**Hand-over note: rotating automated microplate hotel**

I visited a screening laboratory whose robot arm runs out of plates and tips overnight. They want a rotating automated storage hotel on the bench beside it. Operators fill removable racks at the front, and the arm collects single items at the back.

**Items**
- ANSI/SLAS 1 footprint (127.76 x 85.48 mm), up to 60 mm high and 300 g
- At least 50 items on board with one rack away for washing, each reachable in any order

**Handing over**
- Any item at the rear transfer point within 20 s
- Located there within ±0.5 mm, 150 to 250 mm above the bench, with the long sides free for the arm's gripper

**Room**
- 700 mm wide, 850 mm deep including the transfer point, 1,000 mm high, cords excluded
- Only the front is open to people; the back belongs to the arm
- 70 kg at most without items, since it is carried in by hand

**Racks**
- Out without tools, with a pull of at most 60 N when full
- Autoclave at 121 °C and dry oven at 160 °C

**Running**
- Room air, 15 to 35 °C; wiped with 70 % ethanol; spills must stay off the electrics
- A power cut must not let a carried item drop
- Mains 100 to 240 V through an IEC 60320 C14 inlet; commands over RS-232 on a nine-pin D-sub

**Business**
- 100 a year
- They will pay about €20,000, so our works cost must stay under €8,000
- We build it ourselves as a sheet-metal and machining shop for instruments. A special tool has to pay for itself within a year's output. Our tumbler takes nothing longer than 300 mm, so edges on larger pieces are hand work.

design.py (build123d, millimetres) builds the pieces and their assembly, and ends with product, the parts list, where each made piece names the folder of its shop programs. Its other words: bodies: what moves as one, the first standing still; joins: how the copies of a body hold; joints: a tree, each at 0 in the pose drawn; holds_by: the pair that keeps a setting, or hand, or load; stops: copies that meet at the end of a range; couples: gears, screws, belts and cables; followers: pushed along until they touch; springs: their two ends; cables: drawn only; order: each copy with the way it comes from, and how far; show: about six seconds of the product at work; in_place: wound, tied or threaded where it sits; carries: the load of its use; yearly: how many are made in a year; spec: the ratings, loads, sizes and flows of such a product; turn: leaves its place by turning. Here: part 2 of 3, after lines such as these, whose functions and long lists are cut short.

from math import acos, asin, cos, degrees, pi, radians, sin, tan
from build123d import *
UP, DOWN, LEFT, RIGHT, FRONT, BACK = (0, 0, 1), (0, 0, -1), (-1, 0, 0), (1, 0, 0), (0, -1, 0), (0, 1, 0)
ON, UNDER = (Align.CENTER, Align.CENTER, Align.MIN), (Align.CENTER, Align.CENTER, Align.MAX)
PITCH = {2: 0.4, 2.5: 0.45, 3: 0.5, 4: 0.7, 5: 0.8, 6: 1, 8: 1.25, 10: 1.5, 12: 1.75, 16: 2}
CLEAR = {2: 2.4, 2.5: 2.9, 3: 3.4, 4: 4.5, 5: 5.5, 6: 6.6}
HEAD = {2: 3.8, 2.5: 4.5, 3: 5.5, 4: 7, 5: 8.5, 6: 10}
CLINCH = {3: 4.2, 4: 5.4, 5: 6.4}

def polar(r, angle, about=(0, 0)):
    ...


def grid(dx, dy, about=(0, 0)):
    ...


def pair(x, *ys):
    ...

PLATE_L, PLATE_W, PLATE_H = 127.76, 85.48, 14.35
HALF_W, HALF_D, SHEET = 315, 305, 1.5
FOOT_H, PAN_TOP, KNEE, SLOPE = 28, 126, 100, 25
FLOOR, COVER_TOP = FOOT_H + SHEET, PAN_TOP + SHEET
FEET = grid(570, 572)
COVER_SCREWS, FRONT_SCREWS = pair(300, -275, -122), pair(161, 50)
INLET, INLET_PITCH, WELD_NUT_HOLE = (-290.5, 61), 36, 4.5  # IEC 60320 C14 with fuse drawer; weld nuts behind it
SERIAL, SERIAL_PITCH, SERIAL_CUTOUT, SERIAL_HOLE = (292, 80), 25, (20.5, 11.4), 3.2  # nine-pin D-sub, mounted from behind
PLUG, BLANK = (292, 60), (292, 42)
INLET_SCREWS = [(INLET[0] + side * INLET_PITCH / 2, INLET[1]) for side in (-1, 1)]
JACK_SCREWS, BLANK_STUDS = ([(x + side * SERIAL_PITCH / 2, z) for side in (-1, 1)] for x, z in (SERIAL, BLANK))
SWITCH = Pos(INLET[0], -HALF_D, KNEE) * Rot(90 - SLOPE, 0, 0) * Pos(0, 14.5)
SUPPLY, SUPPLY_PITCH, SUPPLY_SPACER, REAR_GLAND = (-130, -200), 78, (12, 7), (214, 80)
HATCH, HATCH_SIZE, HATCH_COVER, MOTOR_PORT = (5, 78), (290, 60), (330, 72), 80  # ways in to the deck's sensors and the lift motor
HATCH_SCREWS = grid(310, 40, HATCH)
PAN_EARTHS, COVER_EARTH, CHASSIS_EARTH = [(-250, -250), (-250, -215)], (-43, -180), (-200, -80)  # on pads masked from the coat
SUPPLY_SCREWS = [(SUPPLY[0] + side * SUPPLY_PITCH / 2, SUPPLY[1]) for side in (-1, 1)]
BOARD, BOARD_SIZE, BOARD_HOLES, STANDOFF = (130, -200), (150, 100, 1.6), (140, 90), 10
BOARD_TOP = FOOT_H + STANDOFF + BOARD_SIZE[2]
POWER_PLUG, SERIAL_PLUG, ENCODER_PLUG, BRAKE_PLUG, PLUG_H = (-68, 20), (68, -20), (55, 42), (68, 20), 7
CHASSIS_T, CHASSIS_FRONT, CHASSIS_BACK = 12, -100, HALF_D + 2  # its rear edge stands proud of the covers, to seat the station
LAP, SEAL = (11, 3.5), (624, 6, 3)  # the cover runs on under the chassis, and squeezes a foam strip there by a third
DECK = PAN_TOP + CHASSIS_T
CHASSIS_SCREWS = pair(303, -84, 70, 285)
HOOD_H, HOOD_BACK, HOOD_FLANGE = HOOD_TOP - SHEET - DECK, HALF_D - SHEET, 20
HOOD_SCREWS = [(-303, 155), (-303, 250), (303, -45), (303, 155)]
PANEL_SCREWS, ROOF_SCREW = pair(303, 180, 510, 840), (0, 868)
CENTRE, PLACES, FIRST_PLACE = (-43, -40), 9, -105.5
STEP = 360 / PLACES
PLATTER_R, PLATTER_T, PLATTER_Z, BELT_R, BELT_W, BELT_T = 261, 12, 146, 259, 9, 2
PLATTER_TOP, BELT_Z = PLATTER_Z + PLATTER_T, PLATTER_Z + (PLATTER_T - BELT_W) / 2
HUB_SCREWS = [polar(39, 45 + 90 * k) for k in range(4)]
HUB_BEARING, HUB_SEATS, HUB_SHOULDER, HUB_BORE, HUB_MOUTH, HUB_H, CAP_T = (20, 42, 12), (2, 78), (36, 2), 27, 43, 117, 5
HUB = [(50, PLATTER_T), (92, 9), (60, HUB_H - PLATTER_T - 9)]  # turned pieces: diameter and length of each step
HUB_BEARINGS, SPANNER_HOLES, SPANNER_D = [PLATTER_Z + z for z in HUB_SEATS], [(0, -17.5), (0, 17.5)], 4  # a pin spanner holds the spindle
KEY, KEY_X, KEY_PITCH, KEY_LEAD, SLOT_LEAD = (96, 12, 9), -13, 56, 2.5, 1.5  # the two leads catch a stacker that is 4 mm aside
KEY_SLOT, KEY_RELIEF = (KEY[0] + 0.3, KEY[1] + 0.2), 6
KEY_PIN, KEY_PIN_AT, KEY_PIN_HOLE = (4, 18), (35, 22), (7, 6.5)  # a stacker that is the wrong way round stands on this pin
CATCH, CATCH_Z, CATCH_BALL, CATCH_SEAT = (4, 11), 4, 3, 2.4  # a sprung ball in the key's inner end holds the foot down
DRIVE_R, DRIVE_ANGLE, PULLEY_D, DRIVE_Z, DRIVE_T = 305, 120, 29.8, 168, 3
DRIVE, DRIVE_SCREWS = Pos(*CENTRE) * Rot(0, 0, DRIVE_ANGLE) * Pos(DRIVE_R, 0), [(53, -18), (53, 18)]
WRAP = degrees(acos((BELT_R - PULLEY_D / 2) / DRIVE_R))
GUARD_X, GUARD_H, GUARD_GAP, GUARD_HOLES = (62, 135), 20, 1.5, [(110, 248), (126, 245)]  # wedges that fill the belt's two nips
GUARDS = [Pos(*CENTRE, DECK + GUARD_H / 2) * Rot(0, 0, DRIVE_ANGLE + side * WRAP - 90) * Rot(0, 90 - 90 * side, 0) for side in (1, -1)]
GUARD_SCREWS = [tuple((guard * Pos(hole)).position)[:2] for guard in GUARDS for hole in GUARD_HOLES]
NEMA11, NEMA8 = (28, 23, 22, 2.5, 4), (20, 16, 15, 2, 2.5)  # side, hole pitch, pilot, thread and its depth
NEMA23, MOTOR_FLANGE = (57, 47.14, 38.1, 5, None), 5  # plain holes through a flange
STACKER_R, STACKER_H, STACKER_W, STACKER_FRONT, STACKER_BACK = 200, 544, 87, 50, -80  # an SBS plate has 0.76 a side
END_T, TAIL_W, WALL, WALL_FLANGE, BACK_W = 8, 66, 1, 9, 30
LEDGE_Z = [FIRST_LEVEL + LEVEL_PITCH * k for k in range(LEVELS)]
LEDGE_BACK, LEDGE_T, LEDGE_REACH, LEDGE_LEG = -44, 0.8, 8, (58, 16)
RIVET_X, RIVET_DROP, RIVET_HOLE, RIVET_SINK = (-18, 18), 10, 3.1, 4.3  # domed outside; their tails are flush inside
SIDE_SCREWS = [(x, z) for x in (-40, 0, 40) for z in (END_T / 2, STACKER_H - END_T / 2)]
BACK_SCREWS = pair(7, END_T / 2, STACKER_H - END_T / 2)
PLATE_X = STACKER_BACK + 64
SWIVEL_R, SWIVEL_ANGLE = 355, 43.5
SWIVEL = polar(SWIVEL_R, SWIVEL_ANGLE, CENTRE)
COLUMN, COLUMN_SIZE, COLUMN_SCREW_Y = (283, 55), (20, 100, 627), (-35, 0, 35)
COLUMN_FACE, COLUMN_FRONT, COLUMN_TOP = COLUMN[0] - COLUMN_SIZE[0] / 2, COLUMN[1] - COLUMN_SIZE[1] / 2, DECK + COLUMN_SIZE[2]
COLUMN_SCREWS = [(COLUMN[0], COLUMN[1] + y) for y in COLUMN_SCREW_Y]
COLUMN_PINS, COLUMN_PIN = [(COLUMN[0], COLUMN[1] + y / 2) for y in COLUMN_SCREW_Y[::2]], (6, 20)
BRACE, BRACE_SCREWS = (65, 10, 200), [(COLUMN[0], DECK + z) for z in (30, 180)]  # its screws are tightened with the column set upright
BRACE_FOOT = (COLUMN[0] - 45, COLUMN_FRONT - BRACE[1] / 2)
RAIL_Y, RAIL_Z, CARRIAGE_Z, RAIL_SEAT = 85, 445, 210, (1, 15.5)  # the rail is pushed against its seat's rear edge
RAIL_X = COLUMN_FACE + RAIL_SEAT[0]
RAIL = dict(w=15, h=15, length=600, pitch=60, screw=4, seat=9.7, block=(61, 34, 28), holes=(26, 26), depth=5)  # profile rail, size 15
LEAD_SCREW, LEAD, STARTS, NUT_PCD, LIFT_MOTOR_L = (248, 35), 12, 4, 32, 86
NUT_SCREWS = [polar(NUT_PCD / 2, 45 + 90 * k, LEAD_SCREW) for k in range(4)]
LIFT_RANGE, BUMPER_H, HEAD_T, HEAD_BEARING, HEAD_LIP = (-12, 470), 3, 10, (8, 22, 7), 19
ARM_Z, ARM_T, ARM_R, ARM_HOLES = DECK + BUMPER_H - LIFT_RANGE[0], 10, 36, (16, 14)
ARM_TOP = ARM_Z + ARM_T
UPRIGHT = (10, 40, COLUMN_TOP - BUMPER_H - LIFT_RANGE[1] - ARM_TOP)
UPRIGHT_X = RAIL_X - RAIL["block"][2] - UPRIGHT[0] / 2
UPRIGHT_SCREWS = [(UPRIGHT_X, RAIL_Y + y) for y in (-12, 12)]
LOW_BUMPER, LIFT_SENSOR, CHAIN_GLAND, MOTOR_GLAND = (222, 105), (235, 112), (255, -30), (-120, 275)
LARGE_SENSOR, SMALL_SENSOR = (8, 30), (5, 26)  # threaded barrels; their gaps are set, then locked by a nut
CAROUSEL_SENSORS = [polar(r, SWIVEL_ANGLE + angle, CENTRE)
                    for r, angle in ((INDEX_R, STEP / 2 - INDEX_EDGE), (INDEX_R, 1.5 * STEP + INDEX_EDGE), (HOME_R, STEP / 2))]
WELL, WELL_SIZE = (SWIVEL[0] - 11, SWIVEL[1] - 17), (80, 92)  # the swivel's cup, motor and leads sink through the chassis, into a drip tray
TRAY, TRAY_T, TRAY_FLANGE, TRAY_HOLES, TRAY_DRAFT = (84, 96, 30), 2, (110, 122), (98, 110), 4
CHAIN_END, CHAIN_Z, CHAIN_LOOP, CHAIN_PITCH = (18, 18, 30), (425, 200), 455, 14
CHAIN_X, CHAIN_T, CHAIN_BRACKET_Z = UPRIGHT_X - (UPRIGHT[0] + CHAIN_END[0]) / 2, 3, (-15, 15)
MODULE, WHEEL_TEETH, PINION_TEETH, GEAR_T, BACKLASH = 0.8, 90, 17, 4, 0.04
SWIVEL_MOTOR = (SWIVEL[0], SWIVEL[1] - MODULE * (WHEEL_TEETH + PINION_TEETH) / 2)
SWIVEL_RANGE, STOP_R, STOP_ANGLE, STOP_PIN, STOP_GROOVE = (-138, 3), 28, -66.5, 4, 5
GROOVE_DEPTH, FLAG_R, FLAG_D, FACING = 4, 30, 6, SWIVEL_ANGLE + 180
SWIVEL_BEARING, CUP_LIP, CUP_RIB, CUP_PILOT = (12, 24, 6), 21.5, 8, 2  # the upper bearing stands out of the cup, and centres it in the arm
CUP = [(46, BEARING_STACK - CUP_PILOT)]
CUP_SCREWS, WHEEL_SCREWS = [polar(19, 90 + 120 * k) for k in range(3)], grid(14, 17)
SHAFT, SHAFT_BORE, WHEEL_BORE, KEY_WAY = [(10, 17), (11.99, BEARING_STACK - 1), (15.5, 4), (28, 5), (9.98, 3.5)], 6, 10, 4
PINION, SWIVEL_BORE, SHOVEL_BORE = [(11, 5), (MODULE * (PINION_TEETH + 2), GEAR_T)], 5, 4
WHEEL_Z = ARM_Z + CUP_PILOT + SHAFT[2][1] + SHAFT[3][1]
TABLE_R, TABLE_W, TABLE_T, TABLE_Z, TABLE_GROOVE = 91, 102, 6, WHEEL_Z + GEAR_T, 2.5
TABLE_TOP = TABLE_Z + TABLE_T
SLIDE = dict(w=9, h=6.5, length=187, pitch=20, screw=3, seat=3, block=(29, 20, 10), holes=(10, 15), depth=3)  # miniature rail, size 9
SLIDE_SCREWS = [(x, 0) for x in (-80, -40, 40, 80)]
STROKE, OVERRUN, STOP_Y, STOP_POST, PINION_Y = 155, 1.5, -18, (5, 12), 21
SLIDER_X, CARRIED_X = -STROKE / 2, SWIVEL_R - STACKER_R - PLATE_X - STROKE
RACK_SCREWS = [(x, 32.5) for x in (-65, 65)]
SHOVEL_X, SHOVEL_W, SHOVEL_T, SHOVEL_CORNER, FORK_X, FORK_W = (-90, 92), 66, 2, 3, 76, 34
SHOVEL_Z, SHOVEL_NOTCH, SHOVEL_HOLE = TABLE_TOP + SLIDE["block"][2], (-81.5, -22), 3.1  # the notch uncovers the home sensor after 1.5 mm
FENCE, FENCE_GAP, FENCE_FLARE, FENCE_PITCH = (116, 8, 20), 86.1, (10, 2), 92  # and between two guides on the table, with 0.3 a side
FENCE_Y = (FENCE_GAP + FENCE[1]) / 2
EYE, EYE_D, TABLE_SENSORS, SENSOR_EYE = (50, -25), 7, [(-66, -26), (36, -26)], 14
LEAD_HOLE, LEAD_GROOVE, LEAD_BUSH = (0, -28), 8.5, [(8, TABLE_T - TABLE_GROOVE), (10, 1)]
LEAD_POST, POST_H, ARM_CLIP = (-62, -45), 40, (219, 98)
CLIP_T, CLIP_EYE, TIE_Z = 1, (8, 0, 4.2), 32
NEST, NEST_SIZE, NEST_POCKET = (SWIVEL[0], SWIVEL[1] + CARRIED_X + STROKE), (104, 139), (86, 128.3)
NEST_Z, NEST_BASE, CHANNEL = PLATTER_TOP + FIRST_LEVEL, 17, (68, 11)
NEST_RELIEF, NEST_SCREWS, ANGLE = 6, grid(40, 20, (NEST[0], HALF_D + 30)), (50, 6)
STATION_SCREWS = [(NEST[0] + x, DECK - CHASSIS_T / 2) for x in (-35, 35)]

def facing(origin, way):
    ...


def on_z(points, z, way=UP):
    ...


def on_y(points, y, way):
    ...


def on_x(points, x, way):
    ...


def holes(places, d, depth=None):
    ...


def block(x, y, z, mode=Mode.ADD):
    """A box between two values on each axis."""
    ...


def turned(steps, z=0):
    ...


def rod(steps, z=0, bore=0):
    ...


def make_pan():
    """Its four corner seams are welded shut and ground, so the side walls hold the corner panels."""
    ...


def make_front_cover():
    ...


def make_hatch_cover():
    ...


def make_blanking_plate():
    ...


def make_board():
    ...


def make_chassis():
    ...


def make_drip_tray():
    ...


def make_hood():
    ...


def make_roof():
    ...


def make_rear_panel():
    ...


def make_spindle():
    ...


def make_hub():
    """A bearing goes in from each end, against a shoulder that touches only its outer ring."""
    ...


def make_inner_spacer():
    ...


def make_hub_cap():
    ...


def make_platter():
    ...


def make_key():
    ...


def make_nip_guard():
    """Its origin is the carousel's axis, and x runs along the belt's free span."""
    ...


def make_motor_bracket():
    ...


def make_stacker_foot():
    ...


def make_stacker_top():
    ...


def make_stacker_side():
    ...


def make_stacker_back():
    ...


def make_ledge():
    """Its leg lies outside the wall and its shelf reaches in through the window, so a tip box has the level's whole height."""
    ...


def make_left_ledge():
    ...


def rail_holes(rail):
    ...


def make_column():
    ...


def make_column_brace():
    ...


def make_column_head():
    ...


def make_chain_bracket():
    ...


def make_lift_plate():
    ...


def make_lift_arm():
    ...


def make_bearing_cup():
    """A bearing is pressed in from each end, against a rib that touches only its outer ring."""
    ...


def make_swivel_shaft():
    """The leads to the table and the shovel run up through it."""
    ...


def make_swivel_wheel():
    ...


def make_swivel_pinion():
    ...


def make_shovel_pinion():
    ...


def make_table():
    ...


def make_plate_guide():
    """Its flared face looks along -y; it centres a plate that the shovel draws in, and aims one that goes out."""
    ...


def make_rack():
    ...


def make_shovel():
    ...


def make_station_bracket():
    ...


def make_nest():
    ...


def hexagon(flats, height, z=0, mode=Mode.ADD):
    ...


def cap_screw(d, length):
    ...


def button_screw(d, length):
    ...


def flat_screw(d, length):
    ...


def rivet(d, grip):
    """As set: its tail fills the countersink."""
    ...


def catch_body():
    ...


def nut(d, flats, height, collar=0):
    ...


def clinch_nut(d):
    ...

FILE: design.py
def weld_nut():
    with BuildPart() as part:
        hexagon(7.5, 3)
        turned([(WELD_NUT_HOLE - 0.03, 0.55)], -0.55)
        holes([(0, 0)], 3)
    return part.part


def rings(bore, outside, width, split):
    return rod([(split, width)], 0, bore), rod([(outside, width)], 0, split + 0.2)


def stepper(size, length, shaft, pilot=1.5):
    """Its face is at z = 0 and looks up."""
    side, pitch, boss, hole, depth = size
    with BuildPart() as motor:
        Box(side, side, length, align=UNDER)
        chamfer(motor.edges().filter_by(Axis.Z), side / 20)
        turned([(boss, pilot)])
        holes([(0, 0)], shaft + 0.1, length - 5)
        holes(grid(pitch, pitch), hole, depth and depth + 1)
        if not depth:
            with Locations(*on_z(grid(side, side), -MOTOR_FLANGE)):
                Box(19, 19, length, align=UNDER, mode=Mode.SUBTRACT)
    return motor.part


def motor_shaft(d, length):
    with BuildPart() as shaft:
        turned([(d - 0.02, length + 15)], -15)
        block((d / 2 - 0.5, d), (-d, d), (2, length), Mode.SUBTRACT)
    return shaft.part


def pulley():
    with BuildPart() as part:
        turned([(35, 1), (PULLEY_D, BELT_W + 1), (35, 1), (20, 7)], -1.5)
        holes([(0, 0)], 6.35)
        holes([facing((10, 0, BELT_W + 5), RIGHT)], 4, 10)
    return part.part


def belt():
    """Its teeth drive on the pulley and grip the platter's rim by friction; they are drawn plain"""
    with BuildPart() as part:
        with BuildSketch():
            for out, mode in ((BELT_T, Mode.ADD), (0, Mode.SUBTRACT)):
                with BuildLine():
                    large = CenterArc((-DRIVE_R, 0), BELT_R + out, WRAP, 360 - 2 * WRAP)
                    small = CenterArc((0, 0), PULLEY_D / 2 + out, -WRAP, 2 * WRAP)
                    Line(large @ 0, small @ 1)
                    Line(large @ 1, small @ 0)
                make_face(mode=mode)
        extrude(amount=BELT_W)
    return part.part


def rail_section(rail, play, length, mode):
    with BuildSketch(Plane.YZ) as section:
        Rectangle(rail["w"] + 2 * play, rail["h"] + play, align=(Align.CENTER, Align.MIN))
        with Locations(*pair(rail["w"] / 2, 0.7 * rail["h"])):
            Circle(rail["w"] / 10 - play, mode=Mode.SUBTRACT)
    extrude(section.sketch, length / 2, both=True, mode=mode)


def guide_rail(rail):
    with BuildPart() as part:
        rail_section(rail, 0, rail["length"], Mode.ADD)
        with Locations(*[(x, 0, rail["h"]) for x in rail_holes(rail)]):
            CounterBoreHole(CLEAR[rail["screw"]] / 2, HEAD[rail["screw"]] / 2 + 0.25, rail["h"] - rail["seat"])
    return part.part


def carriage(rail):
    length, width, height = rail["block"]
    with BuildPart() as part:
        block((-length / 2, length / 2), (-width / 2, width / 2), (0.3 * rail["h"], height))
        rail_section(rail, 0.02, length, Mode.SUBTRACT)
        holes(on_z(grid(*rail["holes"]), height), rail["screw"], height / 2)
    return part.part


def lead_nut():
    with BuildPart() as part:
        turned([(42, 5), (22, 20)])
        holes([(0, 0)], 12)
        holes([(x - LEAD_SCREW[0], y - LEAD_SCREW[1]) for x, y in NUT_SCREWS], CLEAR[4])
    return part.part


def chain_end():
    with BuildPart() as part:
        Box(CHAIN_END[2], *CHAIN_END[:2], align=ON)
        with Locations(*on_z(pair(CHAIN_PITCH / 2, 0), CHAIN_END[0])):
            CounterBoreHole(CLEAR[3] / 2, 5, CHAIN_END[0] - 3)
    return part.part


def clip():
    with BuildPart() as part:
        block((-4, CLIP_EYE[0]), (-4, 4), (0, CLIP_T))
        with Locations(facing(CLIP_EYE, BACK)):
            Cylinder(4, 8)
            Hole(3)
        holes([(0, 0)], 3.2)
    return part.part


def lead_post():
    with BuildPart() as part:
        hexagon(5.5, POST_H)
        turned([(3, 5)], -5)
        holes([(0, 0, POST_H)], 3, 8)
    return part.part


def cable_tie():
    """Round the shovel's motor and its lead."""
    with BuildPart() as part:
        with BuildSketch():
            for out, mode in ((1, Mode.ADD), (0, Mode.SUBTRACT)):
                RectangleRounded(NEMA8[0] + 2 * out, NEMA8[0] + 2 * out, 1 + out, mode=mode)
                with Locations((0, -NEMA8[0] / 2 - 0.8)):
                    Circle(1 + out, mode=mode)
        extrude(amount=2.5)
    return part.part


def barrel(size):
    return rod([size], -size[1])


def flat_sensor():
    with BuildPart() as part:
        block((-4, SENSOR_EYE + 4), (-4, 4), (0, 3))
        block((5, SENSOR_EYE + 4), (-4, 4), (0, 8))
        holes([(0, 0)], 3.2)
    return part.part


def gland(d, height, bore):
    with BuildPart() as part:
        turned([(d, 13.5), (d + 5, height - 5.5)], -8)
        hexagon(d + 3, 3.5)
        holes([(0, 0)], bore)
    return part.part


def foot_socket():
    with BuildPart() as part:
        turned([(30, FOOT_H - 10), (6, 10)], 10)
        holes([(0, 0)], 10, FOOT_H - 3)
    return part.part


def foot():
    with BuildPart() as part:
        turned([(30, 9), (10, 14)])
        Box(30, 27, FOOT_H, align=ON, mode=Mode.INTERSECT)
    return part.part


def inlet():
    with BuildPart() as part:
        with BuildSketch() as flange:
            Polygon((24, 0), (13, 18), (-13, 18), (-24, 0), (-13, -18), (13, -18), align=None)
            fillet(flange.vertices(), 5)
        with BuildSketch(Plane.XY.offset(-20)) as body:
            RectangleRounded(27, 31, 2)
        extrude(flange.sketch, 3)
        extrude(body.sketch, 20)
        block((-12, 12), (-16, -7), (3, 5))  # fuse drawer
        with BuildSketch(Plane.XY.offset(3)) as mouth:
            Polygon((12, -3), (12, 8), (7, 13), (-7, 13), (-12, 8), (-12, -3), align=None)
        extrude(mouth.sketch, -17, mode=Mode.SUBTRACT)
        for x, y, tip in ((-7, 3, -2), (7, 3, -2), (0, 7, 1)):
            block((x - 1, x + 1), (y - 2, y + 2), (-28, tip))
        holes(pair(INLET_PITCH / 2, 0), CLEAR[3])
    return part.part


ROCK, ROCKER_L, ROCKER_DROP, SWITCH_TABS = 12, 15, 1.5, grid(9, 8)
# In each pole a sprung plunger in the rocker's stem rides over the middle of a contact blade, and snaps the rocker to its stop
POLES, POLE_WELL, ROCKER_PIVOT, ROCKER_STEM = [(0, -2.75), (0, 2.75)], (12, 4.5, 11), (2, 11.6), (4, 7.5)
PLUNGER_D, PLUNGER_L, SWITCH_PLAY, BLADE, BLADE_Z, BLADE_TILT = 2.4, 3.5, 0.1, (10, 3, 0.5), -9, 12
NOSE_DROP = (-BLADE_Z * cos(radians(BLADE_TILT)) - PLUNGER_D / 2) / cos(radians(ROCK + BLADE_TILT))
PLUNGER_STROKE, (BLADE_REACH, BLADE_DROP) = NOSE_DROP + PLUNGER_D / 2 + BLADE_Z, polar(BLADE[0] / 2, BLADE_TILT)
SPRING_WIRE, SPRING_D, SPRING_FREE, SPRING_SEAT = 0.35, 2.3, 8, 1.5  # ten active coils, closed ends
SPRING_L = SPRING_SEAT + NOSE_DROP - PLUNGER_L


def switch_body():
    with BuildPart() as part:
        block((-10.5, 10.5), (-7.5, 7.5), (0, 2))
        block((-9.5, 9.5), (-6.35, 6.35), (-12, 0))
        with BuildSketch(Plane.XZ) as barbs:
            Polygon((-10.1, -SHEET), (-9.5, -6), (9.5, -6), (10.1, -SHEET), align=None)
        extrude(barbs.sketch, 3, both=True)
        block((-8.5, 8.5), (-5, 5), (-ROCKER_L / 2 * sin(radians(ROCK)) - ROCKER_DROP * cos(radians(ROCK)), 2), Mode.SUBTRACT)
        with Locations(*on_z(SWITCH_TABS, -12)):
            Box(4.8, 0.8, 6, align=UNDER)
        block((-9.5, 9.5), (-0.5, 0.5), (-19, -12))  # a rib between the poles
        with Locations(*POLES):
            Box(*POLE_WELL, align=UNDER, mode=Mode.SUBTRACT)
        with BuildSketch(Plane.XZ) as fulcrum:
            Polygon((-1, -POLE_WELL[2]), (1, -POLE_WELL[2]), (0, BLADE_Z - BLADE[2]), align=None)
        extrude(fulcrum.sketch, 5, both=True)
        with Locations(*POLES), Locations(*on_z(pair(BLADE_REACH, 0), BLADE_Z - BLADE[2] - BLADE_DROP)):
            Cylinder(1, 1, align=UNDER)  # a fixed contact under one end of each blade, and a rest under the other
        Cylinder((ROCKER_PIVOT[0] + SWITCH_PLAY) / 2, ROCKER_PIVOT[1] + 2 * SWITCH_PLAY, rotation=(90, 0, 0), mode=Mode.SUBTRACT)
    return part.part


def rocker():
    with BuildPart() as part:
        with BuildSketch(Plane.XZ):
            Polygon((-ROCKER_L / 2, -ROCKER_DROP), (ROCKER_L / 2, -ROCKER_DROP), (ROCKER_L / 2, 4), (0, 2.8), (-ROCKER_L / 2, 4), align=None)
        extrude(amount=4.9, both=True)
        Cylinder(ROCKER_PIVOT[0] / 2, ROCKER_PIVOT[1], rotation=(90, 0, 0))
        with Locations(*POLES):
            Cylinder(ROCKER_STEM[0] / 2, ROCKER_STEM[1], align=UNDER)
        holes(on_z(POLES, -ROCKER_STEM[1], DOWN), PLUNGER_D + SWITCH_PLAY, ROCKER_STEM[1] + SPRING_SEAT)
    return part.part


def switch_plunger():
    with BuildPart() as part:
        turned([(PLUNGER_D, PLUNGER_L)])
        Sphere(PLUNGER_D / 2)
    return part.part


def contact_blade():
    top = [(BLADE_REACH, -BLADE_DROP), (0, 0), (-BLADE_REACH, -BLADE_DROP)]
    with BuildPart() as part:
        with BuildSketch(Plane.XZ):
            Polygon(*top, *[(x, z - BLADE[2]) for x, z in top[::-1]], align=None)
        extrude(amount=BLADE[1] / 2, both=True)
    return part.part


def serial_socket():
    with BuildPart() as part:
        block((-15.4, 15.4), (-6.2, 6.2), (-4, 0))
        block((-9, 9), (-5, 5), (-12, -4))
        with BuildSketch() as shell:
            Polygon((8.9, 4.4), (-8.9, 4.4), (-7.4, -4.4), (7.4, -4.4), align=None)
            fillet(shell.vertices(), 2)
        extrude(shell.sketch, 6)
        extrude(offset(shell.sketch.face(), -0.5, mode=Mode.PRIVATE), 6, mode=Mode.SUBTRACT)
        with Locations(*[(1.385 * k, 1.42 if k % 2 == 0 else -1.42) for k in range(-4, 5)]):
            Cylinder(0.5, 5, align=ON)
        holes(pair(SERIAL_PITCH / 2, 0), 2.85)
    return part.part


def jack_screw():
    with BuildPart() as part:
        hexagon(4.75, 4.8)
        turned([(2.85, 5)], -5)
        holes([(0, 0, 4.8)], 2.85, 4)
    return part.part


def hole_plug(d):
    with BuildPart() as part:
        turned([(d - 0.1, SHEET), (d + 2, 1)], -SHEET)
        with Locations((0, 0, -SHEET)):
            Cone(d / 2 - 0.35, d / 2 + 0.35, 3.5, align=UNDER)
        Cylinder(d / 2 - 0.85, 5, align=UNDER, mode=Mode.SUBTRACT)
    return part.part


def supply():
    with BuildPart() as part:
        Box(129, 97, 30, align=ON)
        block((-65, -50), (-35, 35), (14, 30), Mode.SUBTRACT)  # terminals
        holes(pair(SUPPLY_PITCH / 2, 0), 3, 4)
    return part.part


def microplate():
    with BuildPart() as part:
        for size, height in (((PLATE_L, PLATE_W, 3), 2.41), ((123.5, 81.5, 1.5), PLATE_H)):
            with BuildSketch():
                RectangleRounded(*size)
            extrude(amount=height)
        Box(PLATE_L - 6, PLATE_W - 6, 1.5, align=ON, mode=Mode.SUBTRACT)
        with Locations((0, 0, PLATE_H)), GridLocations(9, 9, 12, 8):
            Hole(3.4, 11)
    return part.part


# Where each copy sits; a fastener's z axis points the way it comes from

def within(frames, places):
    return [frame * place for frame in frames for place in places]


HERE, FLIP = [Location()], Rot(180, 0, 0)
AXIS = Pos(*CENTRE) * Rot(0, 0, FIRST_PLACE)
STACKERS = [AXIS * Rot(0, 0, STEP * k) * Pos(STACKER_R, 0, PLATTER_TOP) for k in range(PLACES)]
SIDES = within(STACKERS, [Rot(0, 0, a) * Pos(0, STACKER_W / 2) for a in (0, 180)])
BACKS = within(STACKERS, [Pos(STACKER_BACK, 0)])
EARTHS = on_z(PAN_EARTHS, FLOOR) + on_z([COVER_EARTH, CHASSIS_EARTH], PAN_TOP, DOWN)  # the first is the inlet's alone
KEYS = within(STACKERS, [Pos(KEY_X, 0)])
CATCHES = within(KEYS, on_x([(0, CATCH_Z)], -KEY[0] / 2, LEFT))
BALL_Z = (KEY_SLOT[0] - KEY[0]) / 2 - CATCH_BALL / 2 * cos(asin(CATCH_SEAT / CATCH_BALL))  # it lies on the rim of its seat
ROCKER = SWITCH * Rot(0, -ROCK, 0)
PLUNGERS = within([ROCKER], on_z(POLES, -NOSE_DROP))
PULLEY, TURRET = DRIVE * Rot(0, 0, 180), Pos(*SWIVEL) * Rot(0, 0, FACING)
WHEEL_PHASE, RACK_PHASE = (270 - FACING) / 360 * WHEEL_TEETH % 1, -SLIDER_X / (pi * MODULE) % 1
SWIVEL_DRIVE = Pos(*SWIVEL_MOTOR) * Rot(0, 0, 90 + (WHEEL_PHASE - 0.5) * 360 / PINION_TEETH)
SHOVEL_DRIVE = TURRET * Pos(SLIDER_X, PINION_Y) * Rot(0, 0, 90 - RACK_PHASE * 360 / PINION_TEETH)
PINIONS = [SWIVEL_DRIVE * Pos(0, 0, WHEEL_Z - 0.5), SHOVEL_DRIVE * Pos(0, 0, TABLE_TOP + GEAR_T + 0.5) * FLIP]
LIFT_RAIL = Pos(RAIL_X, RAIL_Y) * Rot(0, -90, 0)
CHAIN_ENDS = [Plane((CHAIN_X, COLUMN_FRONT - CHAIN_T, CHAIN_Z[0]), UP, FRONT).location,
              Plane((UPRIGHT_X - UPRIGHT[0] / 2, RAIL_Y, CHAIN_Z[1]), UP, LEFT).location]
SHOVEL_TOP, HUB_NUT_Z = SHOVEL_Z + SHOVEL_T, HUB_BEARINGS[1] + HUB_BEARING[2]
SHAFT_END, CUP_Z, SUPPLY_Z = ARM_Z + CUP_PILOT - SHAFT[0][1] - SHAFT[1][1], ARM_Z - CUP[0][1], FLOOR + SUPPLY_SPACER[1]
FENCES = within([TURRET * Pos(CARRIED_X, 0, TABLE_TOP)], [Rot(0, 0, a) * Pos(0, FENCE_Y) for a in (0, 180)])
CLIPS = [Pos(*ARM_CLIP, ARM_TOP) * Rot(0, 0, 180), Pos(*SWIVEL) * Pos(*CUP_SCREWS[1], CUP_Z) * Rot(0, 180, 0),
         TURRET * Pos(*LEAD_POST, TABLE_TOP + POST_H) * Rot(0, 0, 180)]
SWIVEL_SENSOR, NEST_FLOOR = polar(FLAG_R, FACING, SWIVEL), NEST_Z - CHANNEL[1]
STORED, STORED_LEVEL = 4, 2  # where the plate that is fetched next lies
panel = lambda point, y=-HALF_D: Pos(point[0], y, point[1]) * Rot(90, 0, 0)

AT = {
    **dict.fromkeys(["Pan", "Front cover", "Hatch cover", "Chassis", "Hood", "Roof", "Rear panel", "Column", "Column brace", "Lift plate", "Station bracket"], HERE),
    "Foot socket": on_z(FEET, 0), "Foot": on_z(FEET, 0), "Foot nut": on_z(FEET, FLOOR),
    "Pan nut M5": on_z(CHASSIS_SCREWS, PAN_TOP - SHEET, DOWN),
    "Pan nut M4": on_z(COVER_SCREWS, PAN_TOP - SHEET, DOWN) + on_y(FRONT_SCREWS, -HOOD_BACK + SHEET, BACK) + on_y(HATCH_SCREWS, HOOD_BACK, FRONT),
    "Hatch screw": on_y(HATCH_SCREWS, HALF_D + SHEET, BACK), "Floor plug": on_z([LEAD_SCREW], FOOT_H, DOWN),
    "Cover seal": [Pos(0, CHASSIS_FRONT + SEAL[1] / 2, PAN_TOP + LAP[1])],
    "Drip tray": [Pos(*WELL, PAN_TOP) * FLIP], "Tray screw": on_z(grid(*TRAY_HOLES, WELL), PAN_TOP - TRAY_T, DOWN),
    "Cover screw": on_z(COVER_SCREWS, COVER_TOP) + on_y(FRONT_SCREWS, -HALF_D, FRONT),
    "Mains inlet": [panel(INLET)], "Inlet screw": on_y(INLET_SCREWS, -HALF_D - 3, FRONT), "Inlet nut": on_y(INLET_SCREWS, -HOOD_BACK, BACK),
    "Switch body": [SWITCH], "Rocker": [ROCKER], "Contact blade": within([SWITCH], on_z(POLES, BLADE_Z)),
    "Switch plunger": PLUNGERS, "Switch spring": within(PLUNGERS, [Pos(0, 0, PLUNGER_L)]),
    "Serial socket": [panel(SERIAL, -HOOD_BACK)], "Jack screw": on_y(JACK_SCREWS, -HALF_D, FRONT), "Hole plug": [panel(PLUG)],
    "Blanking plate": [panel(BLANK)], "Blank stud": on_y(BLANK_STUDS, -HALF_D - SHEET, BACK), "Blank nut": on_y(BLANK_STUDS, -HOOD_BACK, BACK),
    "Earth stud": within(EARTHS[:3], [Pos(0, 0, -SHEET)]), "Earth tag": EARTHS, "Earth washer": within(EARTHS, [Pos(0, 0, 0.8)]),
    "Earth nut": within(EARTHS[:3], [Pos(0, 0, 1.3)]), "Earth screw": [EARTHS[3] * Pos(0, 0, 1.3)],
    "Power supply": [Pos(*SUPPLY, SUPPLY_Z)], "Supply spacer": on_z(SUPPLY_SCREWS, FLOOR),
    "Supply washer": on_z(SUPPLY_SCREWS, FOOT_H, DOWN), "Supply screw": on_z(SUPPLY_SCREWS, FOOT_H - 0.5, DOWN),
    "Board": [Pos(*BOARD, FOOT_H + STANDOFF)], "Standoff": on_z(grid(*BOARD_HOLES, BOARD), FOOT_H), "Board screw": on_z(grid(*BOARD_HOLES, BOARD), BOARD_TOP),
    "Chain gland": on_z([CHAIN_GLAND], DECK), "Motor gland": on_z([MOTOR_GLAND], DECK),
    "Rear gland": on_y([REAR_GLAND], HALF_D, BACK), "Gland nut": on_y([REAR_GLAND], HOOD_BACK, FRONT),
    "Chassis screw": on_z(CHASSIS_SCREWS, DECK - 5.5),
    "Hood screw": on_z(HOOD_SCREWS, DECK + SHEET),
    "Hood nut": on_y(PANEL_SCREWS + [ROOF_SCREW], HOOD_BACK - SHEET, FRONT), "Panel screw": on_y(PANEL_SCREWS + [ROOF_SCREW], HALF_D, BACK),
    "Deck sensor": on_z(CAROUSEL_SENSORS, PLATTER_Z - 1.5) + on_z([LIFT_SENSOR], DECK + BUMPER_H - 2),
    "Deck sensor nut": on_z(CAROUSEL_SENSORS + [LIFT_SENSOR], PAN_TOP, DOWN),

    "Spindle": [Pos(*CENTRE, DECK)], "Spindle washer": on_z([CENTRE], PAN_TOP, DOWN), "Spindle nut": on_z([CENTRE], PAN_TOP - 3, DOWN),
    **dict.fromkeys(["Hub bearing inner", "Hub bearing outer"], [Pos(*CENTRE, z) for z in HUB_BEARINGS]),
    **dict.fromkeys(["Hub", "Platter"], [AXIS * Pos(0, 0, PLATTER_Z)]),
    "Inner spacer": [Pos(*CENTRE, HUB_BEARINGS[0] + HUB_BEARING[2])], "Hub cap": [Pos(*CENTRE, PLATTER_Z + HUB_H)],
    "Hub washer": [Pos(*CENTRE, HUB_NUT_Z)], "Hub nut": [Pos(*CENTRE, HUB_NUT_Z + 2.5)],
    "Hub screw": within([AXIS], on_z(HUB_SCREWS, PLATTER_TOP + HUB[1][1])),
    "Key": KEYS, "Key screw": within(KEYS, on_z(pair(KEY_PITCH / 2, 0), KEY[2])),
    "Key pin": within(STACKERS, [Pos(*KEY_PIN_AT, -PLATTER_T)]), "Catch body": CATCHES, "Catch ball": within(CATCHES, [Pos(0, 0, BALL_Z)]),
    "Nip guard": GUARDS, "Guard screw": on_z(GUARD_SCREWS, DECK + GUARD_H),
    "Motor bracket": [DRIVE], "Bracket washer": within([DRIVE], on_z(DRIVE_SCREWS, DECK + DRIVE_T)),
    "Bracket screw": within([DRIVE], on_z(DRIVE_SCREWS, DECK + DRIVE_T + 1.6)),
    **dict.fromkeys(["Carousel motor", "Carousel motor shaft"], [PULLEY * Pos(0, 0, DRIVE_Z) * FLIP]),
    "Carousel motor screw": within([DRIVE], on_z(grid(NEMA23[1], NEMA23[1]), DRIVE_Z + MOTOR_FLANGE)),
    "Carousel motor nut": within([DRIVE], on_z(grid(NEMA23[1], NEMA23[1]), DRIVE_Z - DRIVE_T, DOWN)),
    "Belt": [DRIVE * Pos(0, 0, BELT_Z)], "Pulley": [PULLEY * Pos(0, 0, BELT_Z)],
    "Pulley set screw": [PULLEY * facing((6.35 / 2 - 0.5 + 6, 0, BELT_Z + BELT_W + 5), RIGHT)],

    "Stacker foot": STACKERS, "Stacker top": within(STACKERS, [Pos(0, 0, STACKER_H - END_T)]), "Stacker side": SIDES, "Stacker back": BACKS,
    "Ledge": within(SIDES[::2], [Pos(0, 0, z) for z in LEDGE_Z]), "Left ledge": within(SIDES[1::2], [Pos(0, 0, z) for z in LEDGE_Z]),
    "Rivet": within(SIDES, on_y([(x, z - RIVET_DROP) for z in LEDGE_Z for x in RIVET_X], WALL + LEDGE_T, BACK)),
    "Side screw": within(SIDES, on_y(SIDE_SCREWS, WALL, BACK)), "Back screw": within(BACKS, on_x(BACK_SCREWS, -WALL, LEFT)),

    "Column screw": on_z(COLUMN_SCREWS, PAN_TOP, DOWN), "Column head": [Pos(0, 0, COLUMN_TOP)], "Head screw": on_z(COLUMN_SCREWS, COLUMN_TOP + HEAD_T),
    "Column pin": on_z(COLUMN_PINS, PAN_TOP),
    "Brace screw": on_z([BRACE_FOOT], PAN_TOP, DOWN) + on_y(BRACE_SCREWS, COLUMN_FRONT - BRACE[1], FRONT),
    **dict.fromkeys(["Head bearing inner", "Head bearing outer"], [Pos(*LEAD_SCREW, COLUMN_TOP + HEAD_T - HEAD_BEARING[2])]),
    "Bumper": on_z([LOW_BUMPER], DECK, DOWN) + on_z([(UPRIGHT_X, RAIL_Y)], COLUMN_TOP),
    **dict.fromkeys(["Lift motor", "Lead screw"], [Pos(*LEAD_SCREW, PAN_TOP)]),
    "Lift motor screw": on_z(grid(NEMA23[1], NEMA23[1], LEAD_SCREW), PAN_TOP - MOTOR_FLANGE, DOWN),
    "Lift rail": [LIFT_RAIL * Pos(RAIL_Z, 0)], "Lift rail screw": within([LIFT_RAIL], [Pos(RAIL_Z + z, 0, RAIL["seat"]) for z in rail_holes(RAIL)]),
    "Lift carriage": [LIFT_RAIL * Pos(CARRIAGE_Z, 0)],
    "Carriage screw": within([LIFT_RAIL], on_z(grid(*RAIL["holes"], (CARRIAGE_Z, 0)), RAIL["block"][2] + UPRIGHT[0])),
    "Lift arm": [Pos(0, 0, ARM_Z)], "Arm screw": on_z(UPRIGHT_SCREWS, ARM_Z, DOWN),
    "Lead nut": [Pos(*LEAD_SCREW, ARM_TOP)], "Lead nut screw": on_z(NUT_SCREWS, ARM_TOP + 5),
    "Chain bracket": [panel((0, CHAIN_Z[0]), COLUMN_FRONT)],
    "Chain bracket screw": on_y([(COLUMN[0], CHAIN_Z[0] + z) for z in CHAIN_BRACKET_Z], COLUMN_FRONT - CHAIN_T, FRONT),
    "Chain end": CHAIN_ENDS, "Chain screw": within(CHAIN_ENDS, on_z(pair(CHAIN_PITCH / 2, 0), 3)),

    "Bearing cup": [Pos(*SWIVEL, ARM_Z)],
    "Cup screw": within([Pos(*SWIVEL)], on_z(CUP_SCREWS[::2], CUP_Z, DOWN)) + [CLIPS[1] * Pos(0, 0, CLIP_T)],
    "Lead clip": CLIPS, "Clip screw": within(CLIPS[::2], [Pos(0, 0, CLIP_T)]), "Lead post": [TURRET * Pos(*LEAD_POST, TABLE_TOP)],
    "Lead bush": [TURRET * Pos(*LEAD_HOLE, TABLE_Z + TABLE_GROOVE)], "Cable tie": [TURRET * Pos(SLIDER_X, PINION_Y, SHOVEL_TOP + TIE_Z)],
    **dict.fromkeys(["Swivel bearing inner", "Swivel bearing outer"], [Pos(*SWIVEL, CUP_Z + k * (SWIVEL_BEARING[2] + CUP_RIB)) for k in (0, 1)]),
    "Swivel shaft": [TURRET * Pos(0, 0, ARM_Z + CUP_PILOT)],
    "Swivel ring": on_z([SWIVEL], CUP_Z, DOWN), "Swivel nut": on_z([SWIVEL], CUP_Z - 3, DOWN),
    "Swivel wheel": [TURRET * Pos(0, 0, WHEEL_Z)], "Stop pin": within([TURRET], on_z([polar(STOP_R, STOP_ANGLE)], TABLE_Z - 8)),
    "Swivel motor": [Pos(*SWIVEL_MOTOR, ARM_Z)], "Swivel motor shaft": [SWIVEL_DRIVE * Pos(0, 0, ARM_Z)],
    "Swivel motor screw": on_z(grid(NEMA11[1], NEMA11[1], SWIVEL_MOTOR), ARM_TOP - 3),
    "Swivel sensor": on_z([SWIVEL_SENSOR], WHEEL_Z - 0.5), "Swivel sensor nut": on_z([SWIVEL_SENSOR], ARM_Z, DOWN),
    "Swivel pinion": PINIONS[:1], "Shovel pinion": PINIONS[1:],
    "Pinion set screw": [place * facing((d / 2 - 0.5 + 3, 0, -PINION[0][1] / 2), RIGHT) for place, d in zip(PINIONS, (SWIVEL_BORE, SHOVEL_BORE))],
    "Table": [TURRET * Pos(0, 0, TABLE_Z)], "Table screw": within([TURRET], on_z(WHEEL_SCREWS, TABLE_TOP)),
    "Plate guide": FENCES, "Guide screw": within(FENCES, on_z(pair(FENCE_PITCH / 2, 0), FENCE[2])),

    **dict.fromkeys(["Rack", "Shovel rail"], [TURRET * Pos(0, 0, TABLE_TOP)]),
    "Rack screw": within([TURRET], on_z(RACK_SCREWS, TABLE_Z, DOWN)), "Shovel rail screw": within([TURRET], on_z(SLIDE_SCREWS, TABLE_TOP + SLIDE["seat"])),
    "Shovel sensor": [TURRET * Pos(*TABLE_SENSORS[0], TABLE_TOP) * Rot(0, 0, 180)], "Plate sensor": [TURRET * Pos(*TABLE_SENSORS[1], TABLE_TOP)],
    "Sensor screw": within([TURRET], on_z(TABLE_SENSORS, TABLE_TOP + 3)),
    "Shovel carriage": [TURRET * Pos(SLIDER_X, 0, TABLE_TOP)], "Shovel": [TURRET * Pos(0, 0, SHOVEL_Z)],
    "Shovel screw": within([TURRET], on_z(grid(*SLIDE["holes"], (SLIDER_X, 0)), SHOVEL_TOP)),
    "Shovel stop": within([TURRET], on_z([(SLIDER_X, STOP_Y)], SHOVEL_Z, DOWN)), "Stop screw": within([TURRET], on_z([(SLIDER_X, STOP_Y)], SHOVEL_TOP)),
    "Shovel motor": [TURRET * Pos(SLIDER_X, PINION_Y, SHOVEL_TOP) * FLIP], "Shovel motor shaft": [SHOVEL_DRIVE * Pos(0, 0, SHOVEL_TOP) * FLIP],
    "Shovel motor screw": within([TURRET], on_z(grid(NEMA8[1], NEMA8[1], (SLIDER_X, PINION_Y)), SHOVEL_Z, DOWN)),

    "Station screw": on_y(STATION_SCREWS, CHASSIS_BACK + ANGLE[1], BACK), "Nest": [Pos(*NEST, NEST_Z)], "Nest screw": on_z(NEST_SCREWS, NEST_FLOOR),
    "Nest sensor": on_z([NEST], NEST_FLOOR), "Nest sensor nut": on_z([NEST], NEST_Z - NEST_BASE, DOWN),
    "Microplate": [TURRET * Pos(CARRIED_X, 0, SHOVEL_TOP), STACKERS[STORED] * Pos(PLATE_X, 0, LEDGE_Z[STORED_LEVEL])],
}


def placed(name, shape):
    return [place * shape for place in AT[name]]


if __name__ == "__main__":
    hub_rings, swivel_rings, head_rings = rings(*HUB_BEARING, 27), rings(*SWIVEL_BEARING, 15.8), rings(*HEAD_BEARING, 12.5)
    assembly = Compound(children=[
        *placed("Pan", make_pan()),  # Pan
        *placed("Front cover", make_front_cover()),  # Front cover
        *placed("Hatch cover", make_hatch_cover()),  # Hatch cover
        *placed("Blanking plate", make_blanking_plate()),  # Blanking plate
        *placed("Board", make_board()),  # Board
        *placed("Chassis", make_chassis()),  # Chassis
        *placed("Drip tray", make_drip_tray()),  # Drip tray
        *placed("Hood", make_hood()),  # Hood
        *placed("Roof", make_roof()),  # Roof
        *placed("Rear panel", make_rear_panel()),  # Rear panel
        *placed("Spindle", make_spindle()),  # Spindle
        *placed("Hub", make_hub()),  # Hub
        *placed("Inner spacer", make_inner_spacer()),  # Inner spacer
        *placed("Hub cap", make_hub_cap()),  # Hub cap
        *placed("Platter", make_platter()),  # Platter
        *placed("Key", make_key()),  # Key
        *placed("Nip guard", make_nip_guard()),  # Nip guard
        *placed("Motor bracket", make_motor_bracket()),  # Motor bracket
        *placed("Stacker foot", make_stacker_foot()),  # Stacker foot
        *placed("Stacker top", make_stacker_top()),  # Stacker top
        *placed("Stacker side", make_stacker_side()),  # Stacker side
        *placed("Stacker back", make_stacker_back()),  # Stacker back
        *placed("Ledge", make_ledge()),  # Ledge
        *placed("Left ledge", make_left_ledge()),  # Left ledge
        *placed("Column", make_column()),  # Column
        *placed("Column brace", make_column_brace()),  # Column brace
        *placed("Column head", make_column_head()),  # Column head
        *placed("Chain bracket", make_chain_bracket()),  # Chain bracket
        *placed("Lift plate", make_lift_plate()),  # Lift plate
        *placed("Lift arm", make_lift_arm()),  # Lift arm
        *placed("Bearing cup", make_bearing_cup()),  # Bearing cup
        *placed("Swivel shaft", make_swivel_shaft()),  # Swivel shaft
        *placed("Swivel wheel", make_swivel_wheel()),  # Swivel wheel
        *placed("Swivel pinion", make_swivel_pinion()),  # Swivel pinion
        *placed("Shovel pinion", make_shovel_pinion()),  # Shovel pinion
        *placed("Table", make_table()),  # Table
        *placed("Plate guide", make_plate_guide()),  # Plate guide
        *placed("Rack", make_rack()),  # Rack
        *placed("Shovel", make_shovel()),  # Shovel
        *placed("Station bracket", make_station_bracket()),  # Station bracket
        *placed("Nest", make_nest()),  # Nest
        *placed("Foot socket", foot_socket()),  # Foot socket
        *placed("Foot", foot()),  # Foot
        *placed("Mains inlet", inlet()),  # Mains inlet
        *placed("Switch body", switch_body()),  # Switch body
        *placed("Rocker", rocker()),  # Rocker
        *placed("Switch plunger", switch_plunger()),  # Switch plunger
        *placed("Switch spring", rod([(SPRING_D, SPRING_L)], 0, SPRING_D - 2 * SPRING_WIRE)),  # Switch spring
        *placed("Contact blade", contact_blade()),  # Contact blade
        *placed("Serial socket", serial_socket()),  # Serial socket
        *placed("Jack screw", jack_screw()),  # Jack screw
        *placed("Hole plug", hole_plug(6.5)),  # Hole plug
        *placed("Floor plug", hole_plug(MOTOR_PORT)),  # Floor plug
        *placed("Cover seal", Box(*SEAL, align=UNDER)),  # Cover seal
        *placed("Power supply", supply()),  # Power supply
        *placed("Supply spacer", rod([SUPPLY_SPACER], 0, 3.2)),  # Supply spacer
        *placed("Earth tag", rod([(8, 0.8)], 0, 4.3)),  # Earth tag
        *placed("Chain gland", gland(16, 25, 10)),  # Chain gland
        *placed("Motor gland", gland(12, 22, 7)),  # Motor gland
        *placed("Rear gland", gland(12, 22, 7)),  # Rear gland
        *placed("Deck sensor", barrel(LARGE_SENSOR)),  # Deck sensor
        *placed("Swivel sensor", barrel(SMALL_SENSOR)),  # Swivel sensor
        *placed("Nest sensor", barrel(SMALL_SENSOR)),  # Nest sensor
        *placed("Shovel sensor", flat_sensor()),  # Shovel sensor
        *placed("Plate sensor", flat_sensor()),  # Plate sensor
        *placed("Hub bearing inner", hub_rings[0]),  # Hub bearing inner
        *placed("Hub bearing outer", hub_rings[1]),  # Hub bearing outer
        *placed("Swivel bearing inner", swivel_rings[0]),  # Swivel bearing inner
        *placed("Swivel bearing outer", swivel_rings[1]),  # Swivel bearing outer
        *placed("Head bearing inner", head_rings[0]),  # Head bearing inner
        *placed("Head bearing outer", head_rings[1]),  # Head bearing outer
        *placed("Carousel motor", stepper(NEMA23, 56, 6.35)),  # Carousel motor
        *placed("Carousel motor shaft", motor_shaft(6.35, 21)),  # Carousel motor shaft
        *placed("Pulley", pulley()),  # Pulley
        *placed("Belt", belt()),  # Belt
        *placed("Catch body", catch_body()),  # Catch body
        *placed("Catch ball", Sphere(CATCH_BALL / 2)),  # Catch ball
        *placed("Lift motor", stepper(NEMA23, LIFT_MOTOR_L, 12)),  # Lift motor
        *placed("Lead screw", rod([(12, COLUMN_TOP - PAN_TOP + 41), (8, 10)], -40)),  # Lead screw
        *placed("Lead nut", lead_nut()),  # Lead nut
        *placed("Lift rail", guide_rail(RAIL)),  # Lift rail
        *placed("Lift carriage", carriage(RAIL)),  # Lift carriage
        *placed("Bumper", rod([(10, BUMPER_H)], -BUMPER_H)),  # Bumper
        *placed("Chain end", chain_end()),  # Chain end
        *placed("Lead clip", clip()),  # Lead clip
        *placed("Lead bush", rod(LEAD_BUSH, 0, SHAFT_BORE)),  # Lead bush
        *placed("Lead post", lead_post()),  # Lead post
        *placed("Cable tie", cable_tie()),  # Cable tie
        *placed("Swivel motor", stepper(NEMA11, 32, SWIVEL_BORE, 2)),  # Swivel motor
        *placed("Swivel motor shaft", motor_shaft(SWIVEL_BORE, 14)),  # Swivel motor shaft
        *placed("Shovel motor", stepper(NEMA8, 38, SHOVEL_BORE)),  # Shovel motor
        *placed("Shovel motor shaft", motor_shaft(SHOVEL_BORE, 10)),  # Shovel motor shaft
        *placed("Shovel rail", guide_rail(SLIDE)),  # Shovel rail
        *placed("Shovel carriage", carriage(SLIDE)),  # Shovel carriage
        *placed("Microplate", microplate()),  # Microplate
        *placed("Rivet", rivet(3, WALL + LEDGE_T)),  # Rivet
        *placed("Side screw", button_screw(3, 6)),  # Side screw
        *placed("Back screw", button_screw(3, 6)),  # Back screw
        *placed("Cover screw", button_screw(4, 10)),  # Cover screw
        *placed("Panel screw", button_screw(4, 10)),  # Panel screw
        *placed("Hatch screw", button_screw(4, 10)),  # Hatch screw
        *placed("Tray screw", button_screw(4, 10)),  # Tray screw
        *placed("Clip screw", button_screw(3, 6)),  # Clip screw
        *placed("Hood screw", button_screw(4, 10)),  # Hood screw
        *placed("Inlet screw", button_screw(3, 8)),  # Inlet screw
        *placed("Supply screw", button_screw(3, 12)),  # Supply screw
        *placed("Board screw", button_screw(3, 6)),  # Board screw
        *placed("Sensor screw", button_screw(3, 8)),  # Sensor screw
        *placed("Chain screw", button_screw(3, 8)),  # Chain screw
        *placed("Chain bracket screw", button_screw(4, 10)),  # Chain bracket screw
        *placed("Earth screw", button_screw(4, 10)),  # Earth screw
        *placed("Stop screw", cap_screw(3, 8)),  # Stop screw
        *placed("Chassis screw", cap_screw(5, 12)),  # Chassis screw
        *placed("Hub screw", cap_screw(5, 16)),  # Hub screw
        *placed("Bracket screw", cap_screw(6, 16)),  # Bracket screw
        *placed("Carousel motor screw", cap_screw(4, 14)),  # Carousel motor screw
        *placed("Column screw", cap_screw(6, 25)),  # Column screw
        *placed("Brace screw", cap_screw(5, 20)),  # Brace screw
        *placed("Guard screw", cap_screw(4, 30)),  # Guard screw
        *placed("Head screw", cap_screw(6, 20)),  # Head screw
        *placed("Lift motor screw", cap_screw(4, 14)),  # Lift motor screw
        *placed("Lift rail screw", cap_screw(4, 20)),  # Lift rail screw
        *placed("Carriage screw", cap_screw(4, 14)),  # Carriage screw
        *placed("Lead nut screw", cap_screw(4, 14)),  # Lead nut screw
        *placed("Cup screw", cap_screw(3, 25)),  # Cup screw
        *placed("Swivel motor screw", cap_screw(2.5, 10)),  # Swivel motor screw
        *placed("Rack screw", cap_screw(3, 12)),  # Rack screw
        *placed("Shovel rail screw", cap_screw(3, 8)),  # Shovel rail screw
        *placed("Shovel screw", cap_screw(3, 5)),  # Shovel screw
        *placed("Shovel motor screw", cap_screw(2, 4)),  # Shovel motor screw
        *placed("Station screw", cap_screw(5, 16)),  # Station screw
        *placed("Key screw", flat_screw(3, 14)),  # Key screw
        *placed("Arm screw", flat_screw(5, 20)),  # Arm screw
        *placed("Table screw", flat_screw(3, 14)),  # Table screw
        *placed("Guide screw", flat_screw(3, 25)),  # Guide screw
        *placed("Nest screw", flat_screw(4, 12)),  # Nest screw
        *placed("Pulley set screw", rod([(4, 6)], -6)),  # Pulley set screw
        *placed("Pinion set screw", rod([(2.5, 3)], -3)),  # Pinion set screw
        *placed("Stop pin", rod([(STOP_PIN, 8)])),  # Stop pin
        *placed("Key pin", rod([KEY_PIN])),  # Key pin
        *placed("Column pin", rod([COLUMN_PIN])),  # Column pin
        *placed("Shovel stop", rod([STOP_POST], 0, 3)),  # Shovel stop
        *placed("Standoff", rod([(CLINCH[3], STANDOFF)], 0, 3)),  # Standoff
        *placed("Blank stud", rod([(3, 8)])),  # Blank stud
        *placed("Earth stud", rod([(4, 10)])),  # Earth stud
        *placed("Pan nut M5", clinch_nut(5)),  # Pan nut M5
        *placed("Pan nut M4", clinch_nut(4)),  # Pan nut M4
        *placed("Hood nut", clinch_nut(4)),  # Hood nut
        *placed("Foot nut", nut(6, 10, 5.2)),  # Foot nut
        *placed("Blank nut", nut(3, 5.5, 2.4)),  # Blank nut
        *placed("Inlet nut", weld_nut()),  # Inlet nut
        *placed("Carousel motor nut", nut(4, 7, 3.2, 1.8)),  # Carousel motor nut
        *placed("Earth nut", nut(4, 7, 3.2)),  # Earth nut
        *placed("Gland nut", nut(12, 18, 6)),  # Gland nut
        *placed("Deck sensor nut", nut(8, 13, 4)),  # Deck sensor nut
        *placed("Swivel sensor nut", nut(5, 8, 2.5)),  # Swivel sensor nut
        *placed("Nest sensor nut", nut(5, 8, 2.5)),  # Nest sensor nut
        *placed("Spindle nut", nut(16, 24, 14.8)),  # Spindle nut
        *placed("Hub nut", nut(12, 18, 10.8, 3.6)),  # Hub nut
        *placed("Swivel nut", nut(10, 16, 8.4, 3)),  # Swivel nut
        *placed("Spindle washer", rod([(30, 3)], 0, 17)),  # Spindle washer
        *placed("Hub washer", rod([(24, 2.5)], 0, 13)),  # Hub washer
        *placed("Swivel ring", rod([(15, 3)], 0, 10.2)),  # Swivel ring
        *placed("Earth washer", rod([(8, 0.5)], 0, 4.3)),  # Earth washer
        *placed("Supply washer", rod([(7, 0.5)], 0, 3.2)),  # Supply washer
        *placed("Bracket washer", rod([(12, 1.6)], 0, 6.4)),  # Bracket washer
    ])


# The product

def names(*pieces, part=0, of=1):
    """The copies of these pieces, or one of several equal shares of them."""
    return [f"{piece}-{k + 1}" for piece in pieces for k in range(part * len(AT[piece]) // of, (part + 1) * len(AT[piece]) // of)]


def spot(frame, *local):
    return [round(v, 4) for v in (frame * Pos(*local)).position]


def heading(frame, local=UP):
    return [round(v, 6) for v in (frame * Pos(*local)).position - frame.position]


def put(*pieces, way=UP, travel=40, part=0, of=1):
    """A step for each way that these copies come from; the way is in the piece's own axes."""
    steps = {}
    for copy in names(*pieces, part=part, of=of):
        piece, _, number = copy.rpartition("-")
        steps.setdefault(tuple(heading(AT[piece][int(number) - 1], way)), []).append(copy)
    return [{"put": copies, "from": list(way), "travel": travel} for way, copies in steps.items()]


def each(*pieces, **how):
    return [step for piece in pieces for step in put(piece, **how)]


def tuck(*pieces, way=UP, last=(0, 0, 130)):
    """Fasteners under a flange: they come in by the open side, then outward to the wall."""
    steps = {}
    for piece in pieces:
        for copy, place in zip(names(piece), AT[piece]):
            steps.setdefault((tuple(14 * v for v in heading(place, way)), (-50 if place.position.X > 0 else 50, 0, 0), last), []).append(copy)
    return [{"put": copies, "path": path} for path, copies in steps.items()]


def group(name, steps, way=UP, travel=60, **more):
    return [{"group": name, "steps": steps}, {"put": ["@" + name], "from": list(way), "travel": travel, **more}]


def stacker_steps(k):
    share = dict(part=k, of=PLACES)
    steps = put("Stacker foot", **share)
    for n, ledge in ((2 * k, "Ledge"), (2 * k + 1, "Left ledge")):
        one = dict(part=n, of=len(SIDES), travel=12)
        hooked = {"put": names(ledge, **share), "path": [[0, 0, 20], heading(SIDES[n], (0, -15, 0))]}
        steps += group(f"side {n + 1}", put("Stacker side", **one) + [hooked] + put("Rivet", **one), heading(SIDES[n], BACK), 15)
    steps += put("Stacker top", travel=12, **share) + put("Stacker back", way=LEFT, travel=12, **share) + each("Side screw", "Back screw", travel=8, **share)
    return group(f"stacker {k + 1}", steps, travel=15, aside={f"Catch ball-{k + 1}": heading(CATCHES[k], (0, 0, -0.7))})


def earth_steps(k):
    return put("Earth stud", way=DOWN, part=k, of=3) + each("Earth tag", "Earth washer", part=k, of=4) + put("Earth nut", part=k, of=3)


def made(material, finish, *pieces):
    return {piece: {"folder": piece.lower().replace(" ", "_"), "material": material, "finish": finish} for piece in pieces}


def bought(name, *pieces, **more):
    return {piece: {"bought": name, **more} for piece in pieces}


def thread(male, d, pitch, start, end):
    return {"male": male, "d": d, "pitch": pitch, "from": list(start), "to": list(end)}


def tappings(points, d, top, depth):
    return [thread(False, d, PITCH[d], (x, y, top), (x, y, top - depth)) for x, y in points]


def motor(name, size, grams, body, shaft, **more):
    threads = tappings(grid(size[1], size[1]), size[3], 0, size[4]) if size[4] else []
    return {**bought(name, body, finish="black paint", material="steel", grams=grams, threads=threads),
            **bought(name, shaft, finish="steel", material="stainless steel", **more)}


def hinge(name, on, moves, frame, z, **more):
    return {"name": name, "type": "hinge", "on": on, "moves": moves, "at": spot(frame, 0, 0, z), "axis": UP, **more}


def slide(name, on, moves, frame, way, span, **more):
    return {"name": name, "type": "slide", "on": on, "moves": moves, "at": spot(frame, 0, 0, 0), "axis": heading(frame, way), "range": span, **more}


def cable(d, colour, *points):
    return {"d": d, "finish": colour + " rubber", "through": [[p[0], list(p[1]), list(p[2])] if len(p) == 3 else ["frame", list(p[0]), list(p[1])] for p in points]}


def act(name, joint, end, grip, at, by, curve, source="worked"):
    return {"act": name, "joint": joint, "from": 0, "to": end, "grip": grip, "at": at, "hold": "Pan-1", "by": by, "curve": curve, "source": source}


def plug(point):
    return (BOARD[0] + point[0], BOARD[1] + point[1], BOARD_TOP + PLUG_H), UP


def lead(d, start, *points):
    """From a plug on the board, back under the cover's rib."""
    return cable(d, "black", plug(start), ((BOARD[0] + start[0], CHASSIS_FRONT, 80), BACK), *points)


def terminal(k):
    return (SUPPLY[0] - 57, SUPPLY[1] - 28 + 9.5 * k, SUPPLY_Z + 14), DOWN


WHITE, ALU, STAINLESS, POLISHED = "#e9e9e4 paint", "aluminium 6061-T6", "stainless steel 304", "stainless steel"
STACKER_PIECES = ["Stacker foot", "Stacker top", "Stacker side", "Stacker back", "Ledge", "Left ledge", "Rivet", "Side screw", "Back screw"]
BELT_RATIO = (PULLEY_D / 2 + 0.4) / (BELT_R + 0.4)  # at the belt's cords
LIFT_RATIO, SWIVEL_RATIO, SHOVEL_RATIO = -LEAD / 360, -PINION_TEETH / WHEEL_TEETH, pi * MODULE * PINION_TEETH / 360
ALIGNED, TO_STATION = SWIVEL_ANGLE - FIRST_PLACE - STORED * STEP, 90 - FACING
